Hand-over note: solar toy car kit

I visited a maker of classroom craft and science kits. They want a solar powered toy car that children of eight and over build themselves and race across a playground or hall floor. Teachers will use it to show a simple circuit. They expect to sell 20,000 a year.

What they need:
- It runs on sunlight alone, with no battery. Their worksheets are written around 4.5 V and 0.72 W in full sun.
- It runs straight ahead. On a level floor in full sun it should reach at least 0.8 m/s, and it should still run at 60 % of full sun.
- It climbs a 1 in 20 ramp in full sun.
- A child can stop it and reverse it by changing the circuit by hand, with the whole circuit in view.
- Built up, it fits a display bay 255 mm long, 140 mm wide and 110 mm high, and weighs no more than 110 g.
- It clears a 15 mm ridge between the wheels.
- A child builds it in 20 minutes without tools, and no step needs a push of more than 60 N.
- Cars stay assembled on a classroom shelf. After a year it must still start on a level floor.
- It should look like a racer from the side.
- It must pass EN 71-1 for its age group.

It is used outdoors in dry weather, with dust and strong sun. It mates with nothing outside itself.

Two limits on their side. They have one bench where staff can solder and press a few items together before packing; everything else goes into the bag loose. Any forming tool must open and shut along one line, because they don't run tools with side movements.

**Design reasoning**

**What 0.72 W has to push**

I start with the force at the floor. I size for 100 g, so the car weighs 1 N. Small soft wheels on a hall floor should need 0.05 to 0.1 N to roll. The 1 in 20 ramp adds 0.05 N, so the hardest steady case is 0.15 N.

The supply is 4.5 V and 0.16 A in full sun. A flat 300-size brushed motor suits it: 6 V, 5,000 rpm, 20 mA free, 320 mA and 3.2 mN m stalled. The panel can't supply the stall current, so the most torque I get is 3.2 × (160 − 20)/(320 − 20) = 1.5 mN m. It also means that a blocked car needs no fuse.

A 62 mm wheel puts the axle 31 mm up and leaves room for a keel 18.6 mm off the floor. Driven directly, that wheel would need 0.15 N × 31 mm = 4.7 mN m on the ramp, three times what the motor has. I need a reduction.

**Roller or gears**

A gear pair of about 10 to 1 in module 0.5 has a working depth of 1 mm, so its centres must be held to a few tenths by a stiff bracket. A roller running on the tread needs no teeth, and it can slip when the wheel is jerked. With 6.4 mm at the middle of the tread, the ratio is 62/6.4 = 9.7. I allow 65 % efficiency, because the overhung roller loads the motor's bushes and kneads the tread. The pull in full sun is then 1.5 × 9.7 × 0.65/31 = 0.30 N.

The price is that the roller must be pressed on the tread, and this settles the body. In a rigid moulded frame only the tread, axle and roller would give, by about 0.4 mm/N. A scatter of 0.2 mm between the motor and axle holes would then change the nip by 0.5 N, from slipping to dragging. A frame of 10 mm closed-cell EVA foam twists under the overhung roller. I estimate 2.4 mm/N in all, so the same scatter changes the nip by only 0.08 N. The frame is the spring, and there is nothing to adjust.

The motor's axis lies 32.45 mm from the rear axle, 40° above the line of the axles. With the axle pushed across its bearing clearance, the roller bites 1.6 mm: 1.6/2.4 = 0.67 N. With scatter and the motor's tilt I count on 0.54 N. At a friction of 0.6 that passes 0.32 N against the 0.30 N peak, too close to call until the nip is weighed.

**Flat foam, held by tubes**

Foam sheet also suits the maker. Frames, fins, wedges and motor support are cut with steel-rule dies, and their holes grip whatever is pushed through them: 0.6 mm under the tubes, 0.8 mm under the motor. No screws are needed. One die cuts both frames, so the right one has a spare motor seat. A T-shaped foam support sticks in that seat and backs the motor, with its face 2 mm proud of the left frame.

Two ASA cross tubes, 6.4 × 90 mm, tie frames and fins together. ASA stands sunlight well. The fins, spread by 3°, and the wedges at nose and tail give the car its racing outline. Clear polyethylene spacers round the bearing tubes keep the frames 40 mm apart.

**Axles that hardly drag**

A rod turning in foam would rub and wear the hole. Each 4.5 mm acetal axle runs dry in a nylon tube with a 4.8 mm bore. At a friction of 0.2, the car's weight and the roller's push together cost about 1.7 N × 0.2 × 2.25/31 = 0.025 N at the floor. Polypropylene rings between tube and hubs leave 1.4 mm of end play. Both wheels are fixed to their axle, so the driven left rear wheel takes the right one along.

Wheels are 6 mm EVA, with rim and hexagonal hole cut in one stroke so that they run true. A hub and a cap, moulded in soft LDPE, enter the hexagon from both sides and press on the plain rod, 0.1 mm oversize for them. The hub's bore is relieved inside the wheel to limit the push, which I estimate at 30 to 50 N. The rod stops on the cap's floor, so the child knows when to stop.

The roller is moulded in PA6, which doesn't split on the 2 mm shaft. The wheel can move 0.7 mm by end play and 1 mm more if the bearing tube creeps. The running face ends exactly 1.7 mm beyond the tread.

**A panel that holds itself**

A rigid flat panel would need fixings. A flexible one, 183 × 60 mm, can be bowed so that its ends push into notches under hooks in the frames, 176 mm apart. At a bend radius of 135 mm the strain in its 0.8 mm thickness is 0.8/(2 × 135) = 0.3 %. It has to turn only 0.72 W/(0.011 m² × 1,000 W/m²) = 6.6 % of the sun into current, which ordinary flexible cells do.

A foil tab stands out of each long edge, backed by a moulded ASA crossbar stuck under the panel. A red and a black crocodile clip bite the tabs. Taking one off stops the car, and swapping them reverses it, so there is no switch. For the swap each lead has about 80 mm free, in a loop on top of its fin. The 1 mm leads run along the fins, go in under the panel through a 3 mm gap, and take a turn and a half round the upper cross tube, which keeps a pull off the solder.

**From bag to floor**

The bench presses the roller on the motor shaft and solders the leads to motor and clips. The child pushes bearing tubes and support into the right frame, adds the spacers, pushes the motor into the left frame and closes the two. Cross tubes, fins and wedges follow, then axles, rings and wheels. A finger holds the roller aside, with under 1 N, while the left rear wheel goes on; the roller's 1 mm cone leads the tread under it. The child then winds the leads round the upper cross tube and sticks the crossbar under the panel; panel and clips go on last. Panel, clips and wheels pull off again for service.

**Check against the brief**

- Supply: no battery, met. The panel's 4.5 V and 0.72 W hold when it is flat; bowed, it catches at most 176/183 = 96 % of the sun, so its output in the frames must be measured before release.
- Speed: to be tested. A drag of 0.1 N takes about 70 mA; the motor then turns at some 2,800 rpm, and π × 6.4 mm × 2,800/60 = 0.94 m/s.
- 60 % sun: to be tested. With the panel bowed it leaves at most 92 mA for those 70.
- Ramp: to be tested. 0.15 N needed, 0.30 N available while the nip is fresh.
- Straight running: to be tested. The axles are drawn parallel, but the drive is on one side and can skew the rear one by its clearance, 0.3 mm in 82 mm. If the car curves, the bore must be closer.
- Stop: met, by taking off a clip.
- Reverse: to be tested. Outside its fin a lead needs nearly 70 mm to reach the other tab. With 50 mm it would fall 20 mm short, and the child would first have to unwind it from the cross tube. Each lead has about 80 mm, which leaves 10 mm to spare. The loops lie on the fins, 16 mm or more above the wheels. Before release the clips must be swapped on a sample with the panel in place, and the car run to see that the loops stay clear of wheels and roller.
- Circuit in view: missed in part. The motor's terminals and the leads' last stretch lie between the frames and show only from behind or below. Windows in the frames would weaken the foam that springs the roller, so I ask the buyer: is it enough if the children see this stretch while they build, before the panel goes on?
- Size: met, 229 × 125 × 99 mm over wheels, caps and clip grips, in a bay of 255 × 140 × 110 mm.
- Mass: 85 g estimated, to be weighed.
- Ridge: met with the wedges set as intended, 18.6 mm under the keel at the nose for a 15 mm ridge. A wedge turned tip down would leave only 9 mm, so the instructions show its angle.
- Building time and push: to be tested. I expect 15 minutes and at most 50 N.
- A year on the shelf: to be tested, and the weakest point. If the foam relaxes by 40 %, the worst nip passes 0.54 × 0.6 × 0.6 = 0.19 N. That covers level floor and ramp, but the roller will slip somewhat at the start. The nip must be weighed again on cars aged warm, and the bite set by that.
- Looks: to be judged on the first sample.
- EN 71-1: to be tested. Rings and caps are small parts, so the pack carries the warning for under-threes.
- Sun and dust: to be tested. Only the cross tubes and the crossbar are of a plastic chosen for sunlight, and the bearings are open. The other plastics need UV-stabilised grades before release.
- Tools and bench: met. Hub, cap, roller and crossbar all draw along one line, and the bench only presses on the roller and solders the leads. At 20,000 cars a year that is 80,000 joints, some 670 hours at half a minute each, which one bench can do.

The foam's stiffness and the friction are assumptions. I want the nip weighed on the first cut frames before the die is released. Two points stay open: only the foam's grip stops the motor from being pulled outward, so it needs a stop outside the can, and the roller has no length to spare beyond the wheel's travel, so it must grow by the scatter in the foam's thickness. I accept that the crossbar is the one piece that is stuck on.

design.py (build123d, millimetres) builds the pieces and their assembly, and ends with product, the parts list, where each made piece names the folder of its shop programs. Its other words: bodies: what moves as one, the first standing still; joins: how the copies of a body hold; joints: a tree, each at 0 in the pose drawn; holds_by: the pair that keeps a setting, or hand, or load; flexible: thin and springy; stops: copies that meet at the end of a range; couples: gears, screws, belts and cables; rolls: how it runs on the floor; springs: their two ends; cables: drawn only; order: each copy with the way it comes from, and how far; show: about six seconds of the product at work; along: threaded on before the wire is fixed; yearly: how many are made in a year; spec: the ratings, loads, sizes and flows of such a product; drives: what moves each axis.

FILE: design.py
"""Die-cut foam body, bowed flexible panel, friction drive on the left rear wheel.

x runs along the axles toward the driven side, y from the front axle to the tail, z up from the floor.
"""
from math import cos, radians, sin, tan

from build123d import *


# Running gear
WHEELBASE = 167
TRACK = 114
WHEEL_D, WHEEL_T = 62, 6
AXLE_Z = WHEEL_D / 2
AXLE_D = 4.5
END_PLAY = 1.4  # of each axle
FOAM_GRIP = 0.6  # holes in foam are this much under what they hold
BEARING_D, BEARING_BORE = 6, 4.8
BEARING_PROUD, BEARING_TIP = 1, 0.3  # past each wedge
RING_D = 7.5
SPACER_D, SPACER_WALL = 15, 2

# Hub and cap, of soft polyethylene, so that a hand pushes them on the plain rod until it meets the cap's floor
HUB_D, HUB_RIM, HUB_H, HUB_NOSE_D, HUB_NECK = 14, 1.5, 5, 7.5, 1.2
HUB_BORE = AXLE_D - 0.1
HUB_RELIEF_D = AXLE_D + 0.2  # the hub's hexagon doesn't grip the rod, which keeps the push under 50 N
HUB_AF, SHANK_L = 8, WHEEL_T / 2  # hexagons of hub and cap key the wheel and meet in its middle
CAP_RIM, CAP_H = 0.9, 2.4
CAP_SEAT = 4  # depth of the axle in the cap
LEAD_IN, ROOT_R = 0.4, 0.4
DRAFT, RIM_LEAN = 1, 0.05
HUB_X = (TRACK - WHEEL_T) / 2
AXLE_L, AXLE_TIP = TRACK + 2 * CAP_SEAT, 0.8

# Motor of the 300 size, and its roller
MOTOR_D, MOTOR_L, MOTOR_CAP = 24.4, 12.3, 2.5
MOTOR_BOSS_D, MOTOR_BOSS_H = 6, 1.2
MOTOR_HOLE_R = 8.5
MOTOR_HOLES = [(0, 2), (90, 1.8), (54, 1.2)]  # angle and diameter of each opposed pair
MOTOR_CLOCK = 38
TERMINAL_R, TERMINAL_L = 8, 2.5
SHAFT_D, SHAFT_L = 2, 8
MOTOR_PROUD = 2
MOTOR_GRIP = 0.8  # its seat in the foam is this much under the can
MOTOR_VOLTS, MOTOR_RPM, MOTOR_IDLE_A, MOTOR_STALL_A = 6, 5000, 0.02, 0.32
MOTOR_RATED, MOTOR_STALL = 0.0006, 0.0032  # N m
PANEL_VOLTS, PANEL_AMPS = 4.5, 0.16  # in full sun
ROLLER_D, ROLLER_CORE_D = 6.4, 3.2  # ROLLER_D: at the middle of the tread
ROLLER_L = 29
ROLLER_DRAFT = 0.5  # it tapers toward its tip
ROLLER_TIP = 1  # with the roller held aside by a finger, this cone leads the tread under it as the wheel is pushed on
ROLLER_BORE, ROLLER_SEAT = 1.95, 6.3  # nylon, which doesn't split when it is pressed on the shaft up to the floor of the bore
ROLLER_FLOOR, ROLLER_VENT = 1.2, 1.2  # the two core pins meet in the vent and keep each other true
# The nip's spring is the left frame, which twists under the overhung roller and takes most of the bite; the tread is only dented.
# The frame is drawn unsprung, so the roller lies in the tread by the spring's whole preload
ROLLER_BITE = 1.6  # with the axle pushed to the far side of its bearing
MOTOR_ANGLE = 40  # above the line of the axles, ahead of the rear one
MOTOR_REACH = (WHEEL_D + ROLLER_D) / 2 - ROLLER_BITE - (BEARING_BORE - AXLE_D) / 2
MOTOR_AT = (WHEELBASE - MOTOR_REACH * cos(radians(MOTOR_ANGLE)), AXLE_Z + MOTOR_REACH * sin(radians(MOTOR_ANGLE)))
RATIO = WHEEL_D / ROLLER_D
DRIVE_EFFICIENCY = 0.65  # the overhung roller loads the motor's bushes and kneads the foam
SUN_TORQUE = MOTOR_STALL * (PANEL_AMPS - MOTOR_IDLE_A) / (MOTOR_STALL_A - MOTOR_IDLE_A)  # the panel's current limits it
SUN_RPM = MOTOR_RPM * (PANEL_VOLTS / MOTOR_VOLTS * MOTOR_STALL_A - MOTOR_IDLE_A) / (MOTOR_STALL_A - MOTOR_IDLE_A)  # without load

# Foam body; outlines are (y, z)
FOAM_T, CORNER_R = 10, 0.5  # firm closed-cell EVA sheet, as are the wheels
FRAME_GAP = 40
FRAME_X = FRAME_GAP / 2 + FOAM_T
SPACER_L = FRAME_GAP + FOAM_GRIP  # its ends sink into the frames
BEARING_L = 2 * (FRAME_X + FOAM_T + BEARING_PROUD)
RING_L = HUB_X - HUB_H - (BEARING_L + END_PLAY) / 2  # the rings keep the wheels centred on the body
MOTOR_X = FRAME_X + MOTOR_PROUD
ROLLER_X = MOTOR_X + SHAFT_L - ROLLER_SEAT
FRAME_OUTLINE = [
    (-7.5, 18.5), (93, 36.5), (88.5, 40.5), (118, 43), (139.5, 23),  # keel, barb and belly
    (176, 23), (179, 38.5),  # tail round the rear axle
    (157, 41), (175.5, 70), (174, 81), (161, 79.5),  # rear post and its hook
    (171, 73.5), (160, 74.5), (152, 71), (101, 73),  # rear notch and back
    (63, 52.5), (37, 52), (-3, 37), (0.5, 45), (-10.5, 40),  # rail, front notch and nose hook
]
FIN_OUTLINE = [(82, 47.5), (196.5, 91.5), (181, 98), (165.5, 94), (173.5, 90), (112.5, 74.5), (115.5, 81), (91, 72.5)]
FIN_SPLAY = 3  # the fins are set spread, for the look; pushed square to the frames, they leave the leads as free
CROSS_AT = [(94.5, 59), (110.5, 65.5)]
CROSS_D, CROSS_WALL, CROSS_L = 6.4, 1.2, 90
CROSS_TIP = 0.4  # lead-in to the foam
WEDGE_TIP, WEDGE_HEEL, WEDGE_W = 23, 9, 17.5  # from its hole
NOSE_WEDGE_ANGLE, TAIL_WEDGE_ANGLE = 207, 23
SUPPORT_W, SUPPORT_TENON, SUPPORT_TIP = 30, 22.5, 1.5  # the motor's support between the frames
SUPPORT_NOTCH_W, SUPPORT_NOTCH_L = 10, 3  # clears the motor's rear bush

# Panel: a straight, an arc and a straight, measured along its face
PANEL_W, PANEL_T, PANEL_BORDER = 60, 0.8, 1.6
PANEL_START = (-2.5, 38)
PANEL_RISE, PANEL_FALL = 32, 7.5
PANEL_FRONT, PANEL_R, PANEL_REAR = 43, 135, 47
PANEL_ARC = PANEL_R * radians(PANEL_RISE + PANEL_FALL)
PANEL_L = PANEL_FRONT + PANEL_ARC + PANEL_REAR
CELL_W, CELL_T = PANEL_W - 2 * PANEL_BORDER, 0.1
RIB_PITCH, RIB_H, RIB_FOOT = 2.2, 0.3, 0.02
BUS_L, TOOTH_L, TOOTH_PITCH = 1, 3, 4.3
TAB_S, TAB_L, TAB_W, TAB_T, TAB_CUT = 88, 23, 9.5, 0.2, 2  # TAB_S: its middle, along the panel
TAB_TILT = 2
BAR_W, BAR_H, BAR_L, BAR_R = 5.5, 3.5, 90, 0.6
BAR_WALL, LUG_CORE_D = 1.5, 1.5  # bar and lugs are cored from below
LUG_L, LUG_H, DIMPLE_D, DIMPLE_H = 5, 1.2, 2, 0.3

# Crocodile clip; sizes run from the tips of the jaws toward the tails
CLIP_X, CLIP_BITE = 35.5, 7
CLIP_T, CLIP_TIP_H, CLIP_TIP_W = 0.3, 1.7, 3.6
CLIP_PIVOT, CLIP_PIN_D, CLIP_PIN_BORE, CLIP_EAR_R = (18, 1.8), 1.5, 1, 2.6
CLIP_HEEL, CLIP_TAIL, CLIP_TAIL_W = 22.5, 13, 4.6
UPPER_W, UPPER_SLOPE = 5.4, 11
LOWER_W, LOWER_SLOPE = 6.2, 1.5
CLIP_TEETH, CLIP_PITCH, CLIP_TOOTH_H = 5, 1.9, 0.8
CLIP_DIG = 0.04  # the teeth bite into the foil
CLIP_OPENS = 20
SPRING_WIRE, SPRING_R, SPRING_TURNS = 0.4, 1.1, 5
GRIP_L, GRIP_W, GRIP_T, GRIP_GAP = 17, 8, 4.4, 0.5
LEAD_D, WRAP_PITCH = 1, 2.5

LOW = (Align.CENTER, Align.CENTER, Align.MIN)
HIGH = (Align.CENTER, Align.CENTER, Align.MAX)

# Holes in the foam pieces: centre and diameter
CROSS_HOLES = [(at, CROSS_D - FOAM_GRIP) for at in CROSS_AT]
FRAME_HOLES = [*CROSS_HOLES, *[((y, AXLE_Z), BEARING_D - FOAM_GRIP) for y in (0, WHEELBASE)], (MOTOR_AT, MOTOR_D - MOTOR_GRIP)]
WEDGE_OUTLINE = [(WEDGE_TIP, 0), (-WEDGE_HEEL, WEDGE_W / 2), (-WEDGE_HEEL, -WEDGE_W / 2)]
WEDGE_HOLES = [((0, 0), BEARING_D - FOAM_GRIP)]
SUPPORT_HALF = [  # (x, y) from the motor's axis
    (-FRAME_X, SUPPORT_TENON / 2 - SUPPORT_TIP), (SUPPORT_TIP - FRAME_X, SUPPORT_TENON / 2), (-FRAME_GAP / 2, SUPPORT_TENON / 2),
    (-FRAME_GAP / 2, SUPPORT_W / 2), (FRAME_GAP / 2, SUPPORT_W / 2),
    (FRAME_GAP / 2, SUPPORT_NOTCH_W / 2), (FRAME_GAP / 2 - SUPPORT_NOTCH_L, SUPPORT_NOTCH_W / 2),
]
SUPPORT_OUTLINE = [*[(x, -y) for x, y in SUPPORT_HALF], *SUPPORT_HALF[::-1]]
WHEEL_HOLE_R = (HUB_AF - FOAM_GRIP) / 2 / cos(radians(30))
WHEEL_HOLE = [(WHEEL_HOLE_R * cos(radians(a)), WHEEL_HOLE_R * sin(radians(a))) for a in range(0, 360, 60)]


def foam_piece(outline, holes):
    with BuildPart() as piece:
        with BuildSketch() as cut:
            with BuildLine():
                Polyline(outline, close=True)
            make_face()
            fillet(cut.vertices(), CORNER_R)
            for at, d in holes:
                with Locations(at):
                    Circle(d / 2, mode=Mode.SUBTRACT)
        extrude(amount=FOAM_T, dir=(0, 0, 1))
    return piece.part


def make_frame():
    # One die cuts both sides; the right frame's motor seat takes the motor support
    return foam_piece(FRAME_OUTLINE, FRAME_HOLES)


def make_fin():
    return foam_piece(FIN_OUTLINE, CROSS_HOLES)


def make_wedge():
    # A wing at the nose, and turned round at the tail
    return foam_piece(WEDGE_OUTLINE, WEDGE_HOLES)


def make_motor_support():
    # Its tenon sticks in the right frame up to the shoulders, and the motor is pushed home against its other end
    return foam_piece(SUPPORT_OUTLINE, [])


def make_wheel():
    with BuildPart() as wheel:
        Cylinder(WHEEL_D / 2, WHEEL_T, align=LOW)
        with BuildSketch() as hole:
            Polygon(*WHEEL_HOLE, align=None)
            fillet(hole.vertices(), CORNER_R)
        extrude(amount=WHEEL_T, mode=Mode.SUBTRACT)
    return wheel.part


def with_shank(flange):
    """Adds the hexagon that enters the wheel to a flange that lies under z = 0."""
    with BuildPart() as piece:
        add(flange)
        with BuildSketch():
            RegularPolygon(HUB_AF / 2, 6, major_radius=False)
        extrude(amount=SHANK_L, taper=DRAFT)
        chamfer(piece.edges().group_by(Axis.Z)[-1], LEAD_IN)
        fillet(piece.edges().filter_by(GeomType.LINE).filter_by_position(Axis.Z, -0.01, 0.01), ROOT_R)
    return piece.part


def make_hub():
    # z = 0 bears on the wheel; the cone points to the frame
    with BuildPart() as hub:
        with BuildSketch(Plane.XZ):
            Polygon((0, 0), (0, -HUB_H), (HUB_NOSE_D / 2, -HUB_H), (HUB_NOSE_D / 2 + RIM_LEAN, HUB_NECK - HUB_H),
                    (HUB_D / 2 - RIM_LEAN, -HUB_RIM), (HUB_D / 2, 0), align=None)
        add(with_shank(revolve(axis=Axis.Z, mode=Mode.PRIVATE)))
        with Locations(Plane(origin=(0, 0, -HUB_H), z_dir=(0, 0, -1))):
            CounterSinkHole(HUB_BORE / 2, HUB_BORE / 2 + LEAD_IN, HUB_H + SHANK_L, 90)
        Cylinder(HUB_RELIEF_D / 2, SHANK_L, align=LOW, mode=Mode.SUBTRACT)
    return hub.part


def make_cap():
    # z = 0 bears on the wheel; the axle stops on the floor of the bore
    with BuildPart() as cap:
        with BuildSketch(Plane.XZ):
            with BuildLine():
                Polyline((0, -CAP_H), (0, 0), (HUB_D / 2, 0), (HUB_D / 2 - RIM_LEAN, -CAP_RIM))
                TangentArc((0, -CAP_H), (HUB_D / 2 - RIM_LEAN, -CAP_RIM), tangent=(1, 0))
            make_face()
        add(with_shank(revolve(axis=Axis.Z, mode=Mode.PRIVATE)))
        with Locations((0, 0, SHANK_L)):
            CounterSinkHole(HUB_BORE / 2, HUB_BORE / 2 + LEAD_IN, CAP_SEAT, 90)
    return cap.part


def tube(d, bore, length, tip=0):
    with BuildPart() as piece:
        with BuildSketch():
            Circle(d / 2)
            Circle(bore / 2, mode=Mode.SUBTRACT)
        extrude(amount=length / 2, both=True)
        if tip:
            chamfer(piece.edges().filter_by(GeomType.CIRCLE).group_by(SortBy.RADIUS)[-1], tip)
    return piece.part


def make_axle():
    with BuildPart() as axle:
        Cylinder(AXLE_D / 2, AXLE_L)
        chamfer(axle.edges().filter_by(GeomType.CIRCLE), AXLE_TIP)
    return axle.part


def make_bearing_tube():
    return tube(BEARING_D, BEARING_BORE, BEARING_L, BEARING_TIP)


def make_thrust_ring():
    return tube(RING_D, BEARING_BORE, RING_L)


def make_spacer_tube():
    # Hangs on its bearing tube and keeps the frames apart
    return tube(SPACER_D, SPACER_D - 2 * SPACER_WALL, SPACER_L)


def make_cross_tube():
    return tube(CROSS_D, CROSS_D - 2 * CROSS_WALL, CROSS_L, CROSS_TIP)


def make_crossbar():
    # Backs the tabs from below, and a lug stands up beside each
    lugs = [(0, side * (BAR_L - LUG_L) / 2) for side in (1, -1)]
    with BuildPart() as bar:
        with BuildSketch(Plane.XY.offset(-BAR_H)):
            Rectangle(BAR_W, BAR_L)
        extrude(amount=BAR_H + LUG_H, taper=DRAFT)
        with BuildSketch(Plane.XY.offset(LUG_H)):
            Rectangle(2 * BAR_W, BAR_L - 2 * LUG_L)
        extrude(amount=-LUG_H, taper=DRAFT, mode=Mode.SUBTRACT)
        corners = [e for e in bar.edges() if abs(e.center().Y) > (BAR_L - LUG_L) / 2 and e.bounding_box().size.Z > BAR_H]
        fillet([*bar.edges().group_by(Axis.Z)[-1], *corners], BAR_R)
        with BuildSketch(Plane.XY.offset(-BAR_H)):
            Rectangle(BAR_W - 2 * BAR_WALL, BAR_L - 2 * BAR_WALL)
        extrude(amount=BAR_H - BAR_WALL, taper=DRAFT, mode=Mode.SUBTRACT)
        fillet(bar.edges().filter_by_position(Axis.Z, -BAR_WALL - 0.01, -BAR_WALL + 0.01).filter_by(Plane.XY), ROOT_R)
        fillet(bar.edges().filter_by(Axis.X).filter_by_position(Axis.Z, -0.01, 0.01), ROOT_R)
        with Locations((0, 0, LUG_H - DIMPLE_H - BAR_WALL)), Locations(lugs):
            Cylinder(LUG_CORE_D / 2, BAR_H, align=HIGH, mode=Mode.SUBTRACT)
        with Locations((0, 0, LUG_H)), Locations(lugs):
            Hole(DIMPLE_D / 2, DIMPLE_H)
    return bar.part


def make_roller():
    # z = 0 is the motor's end; the bore takes the 2 mm motor shaft, and the free end is cored out
    slope, floor = tan(radians(ROLLER_DRAFT)), ROLLER_SEAT + ROLLER_FLOOR
    root = ROLLER_D / 2 + (TRACK / 2 - ROLLER_X) * slope
    with BuildPart() as roller:
        with BuildSketch(Plane.XZ) as half:
            Polygon((0, 0), (root, 0), (root - ROLLER_L * slope, ROLLER_L), (ROLLER_CORE_D / 2, ROLLER_L),
                    (ROLLER_CORE_D / 2 - (ROLLER_L - floor) * slope, floor), (0, floor), align=None)
            chamfer(half.vertices().group_by(Axis.Y)[-1].sort_by(Axis.X)[-1], ROLLER_TIP)
        revolve(axis=Axis.Z)
        with Locations(Plane(origin=(0, 0, 0), z_dir=(0, 0, -1))):
            CounterSinkHole(ROLLER_BORE / 2, ROLLER_BORE / 2 + LEAD_IN, ROLLER_SEAT, 90)
            Hole(ROLLER_VENT / 2)
    return roller.part


def make_motor():
    # Flat can of the 300 size
    with BuildPart() as motor:
        Cylinder(MOTOR_D / 2, MOTOR_L - MOTOR_CAP, align=HIGH)
        fillet(motor.edges().group_by(Axis.Z)[-1], 0.7)
        Cylinder(MOTOR_D / 2 - 0.5, MOTOR_L, align=HIGH)  # end cap
        Cylinder(MOTOR_BOSS_D / 2, MOTOR_BOSS_H, align=LOW)  # front bush
        with Locations((0, 0, -MOTOR_L)):
            Cylinder(MOTOR_BOSS_D / 2, MOTOR_BOSS_H, align=HIGH)  # rear bush
            with PolarLocations(TERMINAL_R, 2, start_angle=90 - MOTOR_CLOCK):
                Box(0.4, 2.4, TERMINAL_L, align=HIGH)
        with Locations((0, 0, MOTOR_BOSS_H)):
            Cylinder(SHAFT_D / 2 + 0.02, MOTOR_L + MOTOR_BOSS_H, align=HIGH, mode=Mode.SUBTRACT)
        for angle, d in MOTOR_HOLES:
            with PolarLocations(MOTOR_HOLE_R, 2, start_angle=angle):
                Cylinder(d / 2, 3, align=HIGH, mode=Mode.SUBTRACT)
    return motor.part


def make_motor_shaft():
    with BuildPart() as shaft:
        with Locations((0, 0, SHAFT_L)):
            Cylinder(SHAFT_D / 2, SHAFT_L + MOTOR_L - 0.1, align=HIGH)
        chamfer(shaft.edges().group_by(Axis.Z)[-1], 0.2)
    return shaft.part


def panel_slope(s):
    return PANEL_RISE - (PANEL_RISE + PANEL_FALL) * min(max((s - PANEL_FRONT) / PANEL_ARC, 0), 1)


def on_panel(s, above=0):
    """(y, z) of the point that lies s along the panel's face and so far above it."""
    first, here = radians(PANEL_RISE), radians(panel_slope(s))
    front, rear = min(s, PANEL_FRONT), max(s - PANEL_FRONT - PANEL_ARC, 0)
    return (PANEL_START[0] + front * cos(first) + PANEL_R * (sin(first) - sin(here)) + rear * cos(here) - above * sin(here),
            PANEL_START[1] + front * sin(first) + PANEL_R * (cos(here) - cos(first)) + rear * sin(here) + above * cos(here))


def panel_plane(s, above=0, x=0):
    """Tangent to the panel: its X runs toward the tail, its Z out of the face."""
    a = radians(panel_slope(s))
    return Plane(origin=(x, *on_panel(s, above)), x_dir=(0, cos(a), sin(a)), z_dir=(0, -sin(a), cos(a)))


def panel_layer(start, end, low, high):
    """Side view of one layer of the bowed panel."""
    knee, heel = PANEL_FRONT, PANEL_FRONT + PANEL_ARC
    with BuildSketch(Plane.YZ) as layer:
        with BuildLine():
            for h in (low, high):
                Line(on_panel(start, h), on_panel(knee, h))
                ThreePointArc(on_panel(knee, h), on_panel((knee + heel) / 2, h), on_panel(heel, h))
                Line(on_panel(heel, h), on_panel(end, h))
            for s in (start, end):
                Line(on_panel(s, low), on_panel(s, high))
        make_face()
    return layer.sketch


def make_panel_laminate():
    with BuildPart() as laminate:
        extrude(panel_layer(0, PANEL_L, -PANEL_T, -CELL_T), PANEL_W / 2, both=True)
    return laminate.part


def make_panel_cell():
    # The embossed mesh of its face is drawn as fine cross ribs
    first = BUS_L + TOOTH_L
    steps = 2 * int((PANEL_L - PANEL_BORDER - first) / RIB_PITCH)
    with BuildPart() as cell:
        extrude(panel_layer(BUS_L, PANEL_L - PANEL_BORDER, -CELL_T, 0), CELL_W / 2, both=True)
        with BuildSketch(Plane.YZ):
            with BuildLine():
                along = [first + n * RIB_PITCH / 2 for n in range(steps + 1)]
                Polyline(*[on_panel(s, RIB_FOOT + RIB_H * (n % 2)) for n, s in enumerate(along)],
                         *[on_panel(s, -CELL_T / 2) for s in along[::-2]], close=True)
            make_face()
        extrude(amount=CELL_W / 2, both=True)
        with BuildSketch(panel_plane(0)):
            add(bus_outline())
        extrude(amount=2 * CELL_T, both=True, mode=Mode.SUBTRACT)
    return cell.part


def bus_outline():
    with BuildSketch() as bus:
        Rectangle(BUS_L, CELL_W, align=(Align.MIN, Align.CENTER))
        with GridLocations(0, TOOTH_PITCH, 1, int(CELL_W / TOOTH_PITCH)):
            Polygon((BUS_L, -0.45 * TOOTH_PITCH), (BUS_L + 0.9 * TOOTH_L, 0), (BUS_L, 0.45 * TOOTH_PITCH), align=None)
    return bus.sketch


def make_panel_bus():
    # The toothed conductor along the front edge
    with BuildPart() as bus:
        with BuildSketch(panel_plane(0)):
            add(bus_outline())
        extrude(amount=-CELL_T)
    return bus.part


def make_panel_tab():
    # y = 0 meets the edge of the laminate
    with BuildPart() as tab:
        with BuildSketch() as foil:
            Rectangle(TAB_L, TAB_W, align=(Align.CENTER, Align.MIN))
            chamfer(foil.vertices().group_by(Axis.Y)[-1], TAB_CUT)
        extrude(amount=TAB_T / 2, both=True)
    return tab.part


def tail_plane(up, slope):
    """Middle of a clip's tail at its root; up is 1 for the upper jaw and -1 for the lower."""
    a = radians(slope)
    z = TAB_T / 2 + CLIP_TIP_H + CLIP_HEEL * tan(a) - CLIP_T / 2
    return Plane(origin=(CLIP_HEEL, 0, up * z), x_dir=(cos(a), 0, up * sin(a)), z_dir=(-sin(a), 0, up * cos(a)))


def clip_jaw(up, slope, wide):
    """A folded channel that narrows to its toothed tip, with two ears for the pin and a flat tail."""
    bite, (px, pz) = TAB_T / 2, CLIP_PIVOT
    back = lambda x: bite + CLIP_TIP_H + x * tan(radians(slope))
    teeth = [(n * CLIP_PITCH / 2, bite + (CLIP_TOOTH_H if n % 2 else -CLIP_DIG)) for n in range(2 * CLIP_TEETH)]
    throat = [(px - 5, back(px - 5) - 1.6), (px - CLIP_EAR_R, up * pz), (px + CLIP_EAR_R, up * pz), (CLIP_HEEL, back(CLIP_HEEL) - 2)]
    with BuildPart() as jaw:
        with BuildSketch(Plane.XZ):
            with BuildLine():
                Polyline([(x, up * z) for x, z in (*teeth, *throat, (CLIP_HEEL, back(CLIP_HEEL)), (0, back(0)))], close=True)
            make_face()
            with Locations(CLIP_PIVOT):
                Circle(CLIP_EAR_R)
        extrude(amount=wide / 2, both=True)
        for inset, mode in ((0, Mode.INTERSECT), (CLIP_T, Mode.SUBTRACT)):
            with BuildSketch(Plane.XY.offset(-up * 10)):
                half = [(inset, CLIP_TIP_W / 2 - inset), (px - 5, wide / 2 - inset), (CLIP_HEEL + 1, wide / 2 - inset)]
                Polygon(*[(x, -y) for x, y in half], *half[::-1], align=None)
            room = extrude(amount=up * 20, mode=Mode.PRIVATE)
            under_back = tail_plane(up, slope).offset(CLIP_T / 2 - inset)
            add(room.split(under_back, Keep.BOTTOM) if inset else room, mode=mode)
        with Locations(tail_plane(up, slope)):
            with Locations((-1, 0, 0)):
                Box(CLIP_TAIL + 1, CLIP_TAIL_W, CLIP_T, align=(Align.MIN, Align.CENTER, Align.CENTER))
    return jaw.part


def make_clip_lower_jaw():
    with BuildPart() as jaw:
        add(clip_jaw(-1, LOWER_SLOPE, LOWER_W))
        with Locations(Plane.XZ * Pos(CLIP_PIVOT)):
            Cylinder(CLIP_PIN_D / 2, LOWER_W)
            with Locations((0, 0, LOWER_W / 2 + 0.15), (0, 0, -LOWER_W / 2 - 0.15)):
                Cylinder(CLIP_PIN_D, 0.3)  # the pin's heads
            Hole(CLIP_PIN_BORE / 2)  # it is a hollow rivet
    return jaw.part


def make_clip_upper_jaw():
    with BuildPart() as jaw:
        add(clip_jaw(1, UPPER_SLOPE, UPPER_W))
        with Locations(Plane.XZ * Pos(CLIP_PIVOT)):
            Cylinder(CLIP_PIN_D / 2 + 0.05, LOWER_W, mode=Mode.SUBTRACT)
    return jaw.part


def spring_tip(up):
    """Where a leg of the clip's spring bears inside the back of a jaw."""
    under = tail_plane(up, UPPER_SLOPE if up > 0 else LOWER_SLOPE).offset(-(CLIP_T + SPRING_WIRE) / 2)
    return under.origin + Vector(0, up * SPRING_TURNS * SPRING_WIRE / 2, 0)


def make_clip_spring():
    # Close-wound round the pin; its legs press the tails apart
    with BuildPart() as spring:
        with BuildSketch(Plane.XZ):
            with Locations(CLIP_PIVOT):
                Circle(SPRING_R + SPRING_WIRE / 2)
                Circle(SPRING_R - SPRING_WIRE / 2, mode=Mode.SUBTRACT)
        extrude(amount=(SPRING_TURNS + 1.5) * SPRING_WIRE / 2, both=True)
        for up in (1, -1):
            tip = spring_tip(up)
            root = Vector(CLIP_PIVOT[0] - 0.3, tip.Y, CLIP_PIVOT[1] + up * SPRING_R)
            with Locations(Plane(origin=root, z_dir=tip - root)):
                Cylinder(0.49 * SPRING_WIRE, (tip - root).length, align=LOW)
    return spring.part


def make_clip_grip():
    # Slides over a tail; the lead passes through its end
    with BuildPart() as grip:
        with BuildSketch() as plan:
            Rectangle(GRIP_L, GRIP_W, align=(Align.MIN, Align.CENTER))
            fillet(plan.vertices().group_by(Axis.X)[-1], 0.45 * GRIP_W)
        extrude(amount=GRIP_T / 2, both=True)
        rims = grip.edges().group_by(Axis.Z)
        fillet([e for e in rims[0] + rims[-1] if e.center().X > 1], 0.35 * GRIP_T)
        with Locations((-GRIP_GAP, 0, 0)):
            Box(CLIP_TAIL, CLIP_TAIL_W, CLIP_T, align=(Align.MIN, Align.CENTER, Align.CENTER), mode=Mode.SUBTRACT)
        with Locations(Plane.YZ.offset(GRIP_L)):
            Cylinder(LEAD_D / 2 + 0.1, GRIP_L - CLIP_TAIL + 3, align=HIGH, mode=Mode.SUBTRACT)
    return grip.part


def across(x, y=0, z=0, turn=0, side=1):
    """Place of a piece whose own z lies along the axles; side -1 points it to the right of the car."""
    return Location(Plane(origin=(x, y, z), x_dir=(0, 1, 0), z_dir=(side, 0, 0))) * Rot(Z=turn)


def fin_place(side):
    foot = FIN_OUTLINE[0][0]
    return Pos(side * FRAME_X, foot + FOAM_T / 2 * sin(radians(FIN_SPLAY)), 0) * Rot(Z=-side * FIN_SPLAY) * across((side - 1) * FOAM_T / 2, -foot)


def on_tab(x):
    return Location(panel_plane(TAB_S, TAB_T - PANEL_T, x)) * Rot(Y=-TAB_TILT)


def clip_place(side):
    return on_tab(side * CLIP_X) * Pos(TAB_L / 2 - CLIP_BITE, 0, 0)


def grip_place(side, up):
    return clip_place(side) * Location(tail_plane(up, UPPER_SLOPE if up > 0 else LOWER_SLOPE)) * Pos(GRIP_GAP, 0, 0)


def tab_place(side):
    return on_tab(side * PANEL_W / 2) * Rot(Z=90 + 90 * side)


SIDES, AXLES = (1, -1), (0, WHEELBASE)
CORNERS = [(side, y) for y in AXLES for side in SIDES]
SPACER_SAG = (SPACER_D - BEARING_D) / 2 - SPACER_WALL

if __name__ == "__main__":
    frame, fin, wedge, wheel, hub, cap = make_frame(), make_fin(), make_wedge(), make_wheel(), make_hub(), make_cap()
    axle, bearing, ring, spacer, cross = make_axle(), make_bearing_tube(), make_thrust_ring(), make_spacer_tube(), make_cross_tube()
    tab, lower, upper, spring, grip = make_panel_tab(), make_clip_lower_jaw(), make_clip_upper_jaw(), make_clip_spring(), make_clip_grip()
    assembly = Compound(children=[
        *[across(x) * frame for x in (FRAME_GAP / 2, -FRAME_X)],  # Frame
        *[fin_place(side) * fin for side in SIDES],  # Fin
        *[across(side * FRAME_X + (side - 1) * FOAM_T / 2, y, AXLE_Z, TAIL_WEDGE_ANGLE if y else NOSE_WEDGE_ANGLE) * wedge for side, y in CORNERS],  # Wedge
        *[across(0, *at) * cross for at in CROSS_AT],  # Cross tube
        *[across(0, y, AXLE_Z) * bearing for y in AXLES],  # Bearing tube
        *[across(0, y, AXLE_Z - SPACER_SAG) * spacer for y in AXLES],  # Spacer tube
        *[across(0, y, AXLE_Z) * axle for y in AXLES],  # Axle
        *[across(side * (HUB_X - HUB_H - RING_L / 2), y, AXLE_Z) * ring for side, y in CORNERS],  # Thrust ring
        *[across(side * HUB_X, y, AXLE_Z, side=side) * hub for side, y in CORNERS],  # Hub
        *[across(side * HUB_X, y, AXLE_Z, side=side) * wheel for side, y in CORNERS],  # Wheel
        *[across(side * (HUB_X + WHEEL_T), y, AXLE_Z, side=-side) * cap for side, y in CORNERS],  # Cap
        Pos(0, MOTOR_AT[0], MOTOR_AT[1] - FOAM_T / 2) * make_motor_support(),  # Motor support-1
        across(MOTOR_X, *MOTOR_AT, MOTOR_CLOCK) * make_motor(),  # Motor-1
        across(MOTOR_X, *MOTOR_AT) * make_motor_shaft(),  # Motor shaft-1
        across(ROLLER_X, *MOTOR_AT) * make_roller(),  # Roller-1
        Location() * make_panel_laminate(),  # Panel laminate-1
        Location() * make_panel_cell(),  # Panel cell-1
        Location() * make_panel_bus(),  # Panel bus-1
        *[tab_place(side) * tab for side in SIDES],  # Panel tab
        Location(panel_plane(TAB_S, -PANEL_T)) * make_crossbar(),  # Crossbar-1
        *[clip_place(side) * lower for side in SIDES],  # Clip lower jaw
        *[clip_place(side) * upper for side in SIDES],  # Clip upper jaw
        *[clip_place(side) * spring for side in SIDES],  # Clip spring
        *[grip_place(1, up) * grip for up in (-1, 1)],  # Black grip
        *[grip_place(-1, up) * grip for up in (-1, 1)],  # Red grip
    ])

PINK, LIME = "#f8557a plastic", "#c3cf21 plastic"
PANEL = f"flexible solar panel {PANEL_VOLTS} V {PANEL_AMPS} A, {PANEL_L:.0f} x {PANEL_W}, with two foil tabs"
MOTOR = f"flat solar motor RF-300, brushed DC, {MOTOR_VOLTS} V, {MOTOR_RPM} rpm"
CLIP = "crocodile clip 40 mm with insulated grips, opens 6 mm, 3 A"

LEFT, RIGHT, UP, DOWN = [1, 0, 0], [-1, 0, 0], [0, 0, 1], [0, 0, -1]
PANEL_PARTS = ["Panel laminate-1", "Panel cell-1", "Panel bus-1", "Panel tab-1", "Panel tab-2"]
CLIPS = [(1, 1, "Black"), (2, -1, "Red")]  # number, side and colour


def spot(place, *point):
    return list((place * Pos(*point)).position)


def way(place, *direction):
    return [b - a for a, b in zip(spot(place, 0, 0, 0), spot(place, *direction))]


def wheel_set(n):
    return [f"Hub-{n}", f"Wheel-{n}", f"Cap-{n}"]


def wheel_steps(n, outward):
    return [{"put": [f"Hub-{n}"]}, {"put": [f"Wheel-{n}"], "from": outward, "travel": 10}, {"put": [f"Cap-{n}"], "from": outward, "travel": 10}]


def lead(side, finish, wrap_x, drop, terminal):
    """From the tail of a clip over its loop, forward along the top of the fin, and in under the panel to the motor."""
    grip = grip_place(side, -1)
    start = [(spot(grip, x, 0, 0), way(grip, 1, 0, 0)) for x in (CLIP_TAIL - GRIP_GAP, GRIP_L + 0.5)]
    loop = [([side * x, y, z], [side * dx, dy, dz]) for (x, y, z), (dx, dy, dz) in (*LEAD_LOOP, *LEAD_WINDOW)]
    # A turn and a half round the upper cross tube takes a pull off the soldered terminal
    (y, z), r = CROSS_AT[1], (CROSS_D + LEAD_D) / 2 + 0.1
    wrap = [([wrap_x - side * WRAP_PITCH * a / 360, y - r * sin(radians(a)), z + r * cos(radians(a))], [0, -cos(radians(a)), -sin(radians(a))])
            for a in range(0, 541, 90)]
    end = ([MOTOR_X - MOTOR_L - TERMINAL_L, MOTOR_AT[0], MOTOR_AT[1] + terminal * TERMINAL_R], LEFT)
    return {"d": LEAD_D, "finish": finish, "through": [["chassis", at, along] for at, along in (*start, *loop, *wrap, *drop, end)]}


# Behind its barb the fin's top edge lies 3 mm under the panel. Each lead goes in through this window, however close the fin stands
LEAD_WINDOW = [((32.5, 126, 78.9), (-0.1, -1, -0.25)), ((29, 120.5, 77.9), (-1, -0.2, -0.15)), ((18, 119, 73.5), (-1, -0.4, -0.6))]
# The loop on top of the fin gives each lead about 80 mm outside it, so that the clip reaches the other tab
LEAD_LOOP = [((35.5, 136, 92), (0, 1, 0.4)), ((36, 152.5, 95.5), (0, 1, 0)), ((37, 159, 90.5), (0, 0, -1)),
             ((37, 153.5, 86), (-0.16, -1, -0.25)), ((34.8, 140, 82.5), (-0.16, -1, -0.26))]
# The black lead stays above the motor support, and the red one passes down in front of it
BLACK_DROP = [([9, 134, 60.8], [0.2, 1, 0])]
RED_DROP = [([-2, 120, 53], [0.2, 0.1, -1]), ([4, 131, 44.5], [0.6, 1, 0])]

product = {
    "name": "Solar powered toy car kit",
    "yearly": 20000,
    "pieces": {
        "Frame": {"folder": "frame", "material": "foam", "finish": PINK},
        "Fin": {"folder": "fin", "material": "foam", "finish": PINK},
        "Wedge": {"folder": "wedge", "material": "foam", "finish": PINK},
        "Motor support": {"folder": "motor_support", "material": "foam", "finish": PINK},
        "Wheel": {"folder": "wheel", "material": "foam", "finish": "#262626 rubber"},
        "Hub": {"folder": "hub", "material": "LDPE", "finish": LIME},
        "Cap": {"folder": "cap", "material": "LDPE", "finish": LIME},
        "Roller": {"folder": "roller", "material": "PA6", "finish": LIME},
        "Axle": {"folder": "axle", "material": "acetal (POM)", "finish": LIME},
        "Cross tube": {"folder": "cross_tube", "material": "ASA", "finish": LIME},
        "Crossbar": {"folder": "crossbar", "material": "ASA", "finish": LIME},
        "Bearing tube": {"folder": "bearing_tube", "material": "PA6", "finish": "clear"},
        "Thrust ring": {"folder": "thrust_ring", "material": "PP", "finish": "clear"},
        "Spacer tube": {"folder": "spacer_tube", "material": "LDPE", "finish": "clear"},
        "Motor": {"bought": MOTOR, "material": "steel", "finish": "zinc steel", "grams": 21.4},
        "Motor shaft": {"bought": MOTOR, "material": "steel", "finish": "steel", "grams": 0.5},
        "Panel laminate": {"bought": PANEL, "material": "PET", "finish": "#e6dcc3 plastic", "grams": 8, "flexible": True},
        "Panel cell": {"bought": PANEL, "material": "silicon", "finish": "#6b707e plastic", "grams": 3, "flexible": True},
        "Panel bus": {"bought": PANEL, "material": "tinned copper", "finish": "silver", "grams": 0.1, "flexible": True},
        "Panel tab": {"bought": PANEL, "material": "tinned copper", "finish": "tinned", "grams": 0.4, "flexible": True},
        "Clip lower jaw": {"bought": CLIP, "material": "mild steel, nickel-plated", "finish": "nickel", "grams": 1},
        "Clip upper jaw": {"bought": CLIP, "material": "mild steel, nickel-plated", "finish": "nickel", "grams": 0.8},
        "Clip spring": {"bought": CLIP, "material": "spring steel", "finish": "steel", "grams": 0.05},
        "Black grip": {"bought": CLIP, "material": "PVC", "finish": "#2c2e33 plastic", "grams": 0.5},
        "Red grip": {"bought": CLIP, "material": "PVC", "finish": "#e23a40 plastic", "grams": 0.5},
    },
    "bodies": {
        "chassis": ["Frame-1", "Frame-2"],
        # The thrust rings lie loose on the axles
        "front wheels": ["Axle-1", *wheel_set(1), *wheel_set(2), "Thrust ring-1", "Thrust ring-2"],
        "rear wheels": ["Axle-2", *wheel_set(3), *wheel_set(4), "Thrust ring-3", "Thrust ring-4"],
        "rotor": ["Motor shaft-1", "Roller-1"],
        **{f"{colour.lower()} jaw": [f"Clip upper jaw-{n}", f"{colour} grip-2"] for n, side, colour in CLIPS},
    },
    "joins": [
        *[[f"Cross tube-{n}", f"{piece}-{k}", "press"] for n in (1, 2) for piece in ("Frame", "Fin") for k in (1, 2)],
        *[[f"Bearing tube-{n}", f"Frame-{k}", "press"] for n in (1, 2) for k in (1, 2)],
        *[[f"Bearing tube-{(n + 1) // 2}", f"Wedge-{n}", "press"] for n in (1, 2, 3, 4)],
        *[[f"{piece}-{n}", other, "press"] for piece in ("Hub", "Cap") for n in (1, 2, 3, 4) for other in (f"Axle-{(n + 1) // 2}", f"Wheel-{n}")],
        ["Motor-1", "Frame-1", "press"],
        ["Motor support-1", "Frame-2", "press"],
        ["Motor shaft-1", "Roller-1", "press"],
        # The bowed panel is a strut that pushes its ends into the notches, under the hooks
        *[["Panel laminate-1", f"Frame-{k}", "snap"] for k in (1, 2)],
        # The panel is bought as one laminate, and its tabs run on inside it to the cells
        *[["Panel laminate-1", part, "glue"] for part in PANEL_PARTS[1:]],
        ["Crossbar-1", "Panel laminate-1", "glue"],
    ],
    "joints": [
        {"name": "rear axle", "type": "hinge", "on": "chassis", "moves": "rear wheels", "at": [0, WHEELBASE, AXLE_Z], "axis": LEFT},
        {"name": "front axle", "type": "hinge", "on": "chassis", "moves": "front wheels", "at": [0, 0, AXLE_Z], "axis": LEFT},
        {"name": "motor", "type": "hinge", "on": "chassis", "moves": "rotor", "at": [MOTOR_X, *MOTOR_AT], "axis": LEFT},
        # A clip holds by both its jaws on the tab, and opened it comes off
        *[{"name": f"{colour.lower()} clip", "type": "hinge", "on": "chassis", "moves": f"{colour.lower()} jaw", "axis": RIGHT,
           "at": spot(clip_place(side), CLIP_PIVOT[0], 0, CLIP_PIVOT[1]), "range": [0, CLIP_OPENS],
           "holds_by": [f"Clip upper jaw-{n}", f"Panel tab-{n}"]} for n, side, colour in CLIPS],
    ],
    "stops": [{"joint": f"{colour.lower()} clip", "at": at, "between": pair} for n, side, colour in CLIPS
              for at, pair in ((0, [f"Clip upper jaw-{n}", f"Panel tab-{n}"]), (CLIP_OPENS, [f"{colour} grip-2", f"{colour} grip-1"]))],
    "springs": [{"copy": f"Clip spring-{n}", "from": ["chassis", spot(clip_place(side), *spring_tip(-1))],
                 "to": [f"{colour.lower()} jaw", spot(clip_place(side), *spring_tip(1))]} for n, side, colour in CLIPS],
    "couples": [{"follows": "motor", "drive": "rear axle", "between": ["Roller-1", "Wheel-3"], "friction": True}],
    "drives": [{"joint": "rear axle", "by": ["Motor-1", "Motor shaft-1"], "rated": MOTOR_RATED * RATIO * DRIVE_EFFICIENCY,
                "peak": SUN_TORQUE * RATIO * DRIVE_EFFICIENCY, "speed": 6 * SUN_RPM / RATIO, "brake": False}],
    "rolls": {"along": [0, -1, 0], "wheels": [["rear axle" if y else "front axle", f"Wheel-{n}"] for n, (side, y) in enumerate(CORNERS, 1)], "driven_by": "rear axle"},
    # One rail: the panel, 4.5 V and 0.16 A in full sun. Right tab (+), red clip, red lead, motor, black lead, black clip, left tab (-).
    # The motor draws 20 mA free and about 70 mA on a level floor. Stalled, it gets no more than the panel's 0.16 A, half of its
    # stall current, so there is no fuse. The 28 AWG leads bear 0.8 A and the clips 3 A.
    # There is no driver, brake, encoder or sensor. Shade, or a clip taken off its tab, stops the car; swapped clips reverse it.
    "cables": [lead(1, "#2c2e33 plastic", 12, BLACK_DROP, 1), lead(-1, "#e23a40 plastic", -12, RED_DROP, -1)],
    "order": [
        {"put": ["Frame-2"]},
        {"put": ["Bearing tube-1", "Bearing tube-2"], "from": LEFT, "travel": 30},
        {"put": ["Spacer tube-1", "Spacer tube-2"], "from": LEFT, "travel": 70},
        {"put": ["Motor support-1"], "from": LEFT, "travel": 15},
        {"group": "motor", "steps": [{"put": ["Motor-1", "Motor shaft-1"]}, {"put": ["Roller-1"], "from": LEFT, "travel": 10}]},
        {"group": "left side", "steps": [{"put": ["Frame-1"]}, {"put": ["@motor"], "from": RIGHT, "travel": 45}]},
        {"put": ["@left side"], "from": LEFT, "travel": 35},
        *[{"put": [f"Cross tube-{n}"], "from": LEFT, "travel": 80} for n in (1, 2)],
        {"put": ["Fin-1", "Wedge-1", "Wedge-3"], "from": LEFT, "travel": 35},
        {"put": ["Fin-2", "Wedge-2", "Wedge-4"], "from": RIGHT, "travel": 20},
        *[step for axle, left, right in ((1, 1, 2), (2, 3, 4)) for step in (
            {"group": f"axle {axle}", "steps": [*wheel_steps(right, RIGHT), {"put": [f"Axle-{axle}"], "from": LEFT, "travel": 10},
                                                {"put": [f"Thrust ring-{right}"], "from": LEFT, "travel": 110}]},
            {"put": [f"@axle {axle}"], "from": RIGHT, "travel": 110},
            {"put": [f"Thrust ring-{left}"], "from": LEFT, "travel": 15},
            {"group": f"wheel {left}", "steps": wheel_steps(left, LEFT)},
            {"put": [f"@wheel {left}"], "from": LEFT, "travel": 15})],
        {"group": "panel", "steps": [{"put": PANEL_PARTS}, {"put": ["Crossbar-1"], "from": way(on_tab(0), 0, 0, -1), "travel": 10}]},
        {"put": ["@panel"], "from": UP, "travel": 60},
        *[{"put": [f"Clip lower jaw-{n}", f"Clip upper jaw-{n}", f"Clip spring-{n}", f"{colour} grip-1", f"{colour} grip-2"],
           "from": way(clip_place(side), 1, 0, 0), "travel": 10} for n, side, colour in CLIPS],
    ],
    "show": [
        {"move": {"red clip": CLIP_OPENS, "black clip": CLIP_OPENS}, "seconds": 0.7},
        {"move": {"red clip": 0, "black clip": 0}, "seconds": 0.5},
        {"move": {"rear axle": 720}, "seconds": 4.8, "steady": True},
    ],
    "spec": {"grams": 85, "volts": PANEL_VOLTS, "watts": PANEL_VOLTS * PANEL_AMPS, "size": [229, 125, 99]},
}
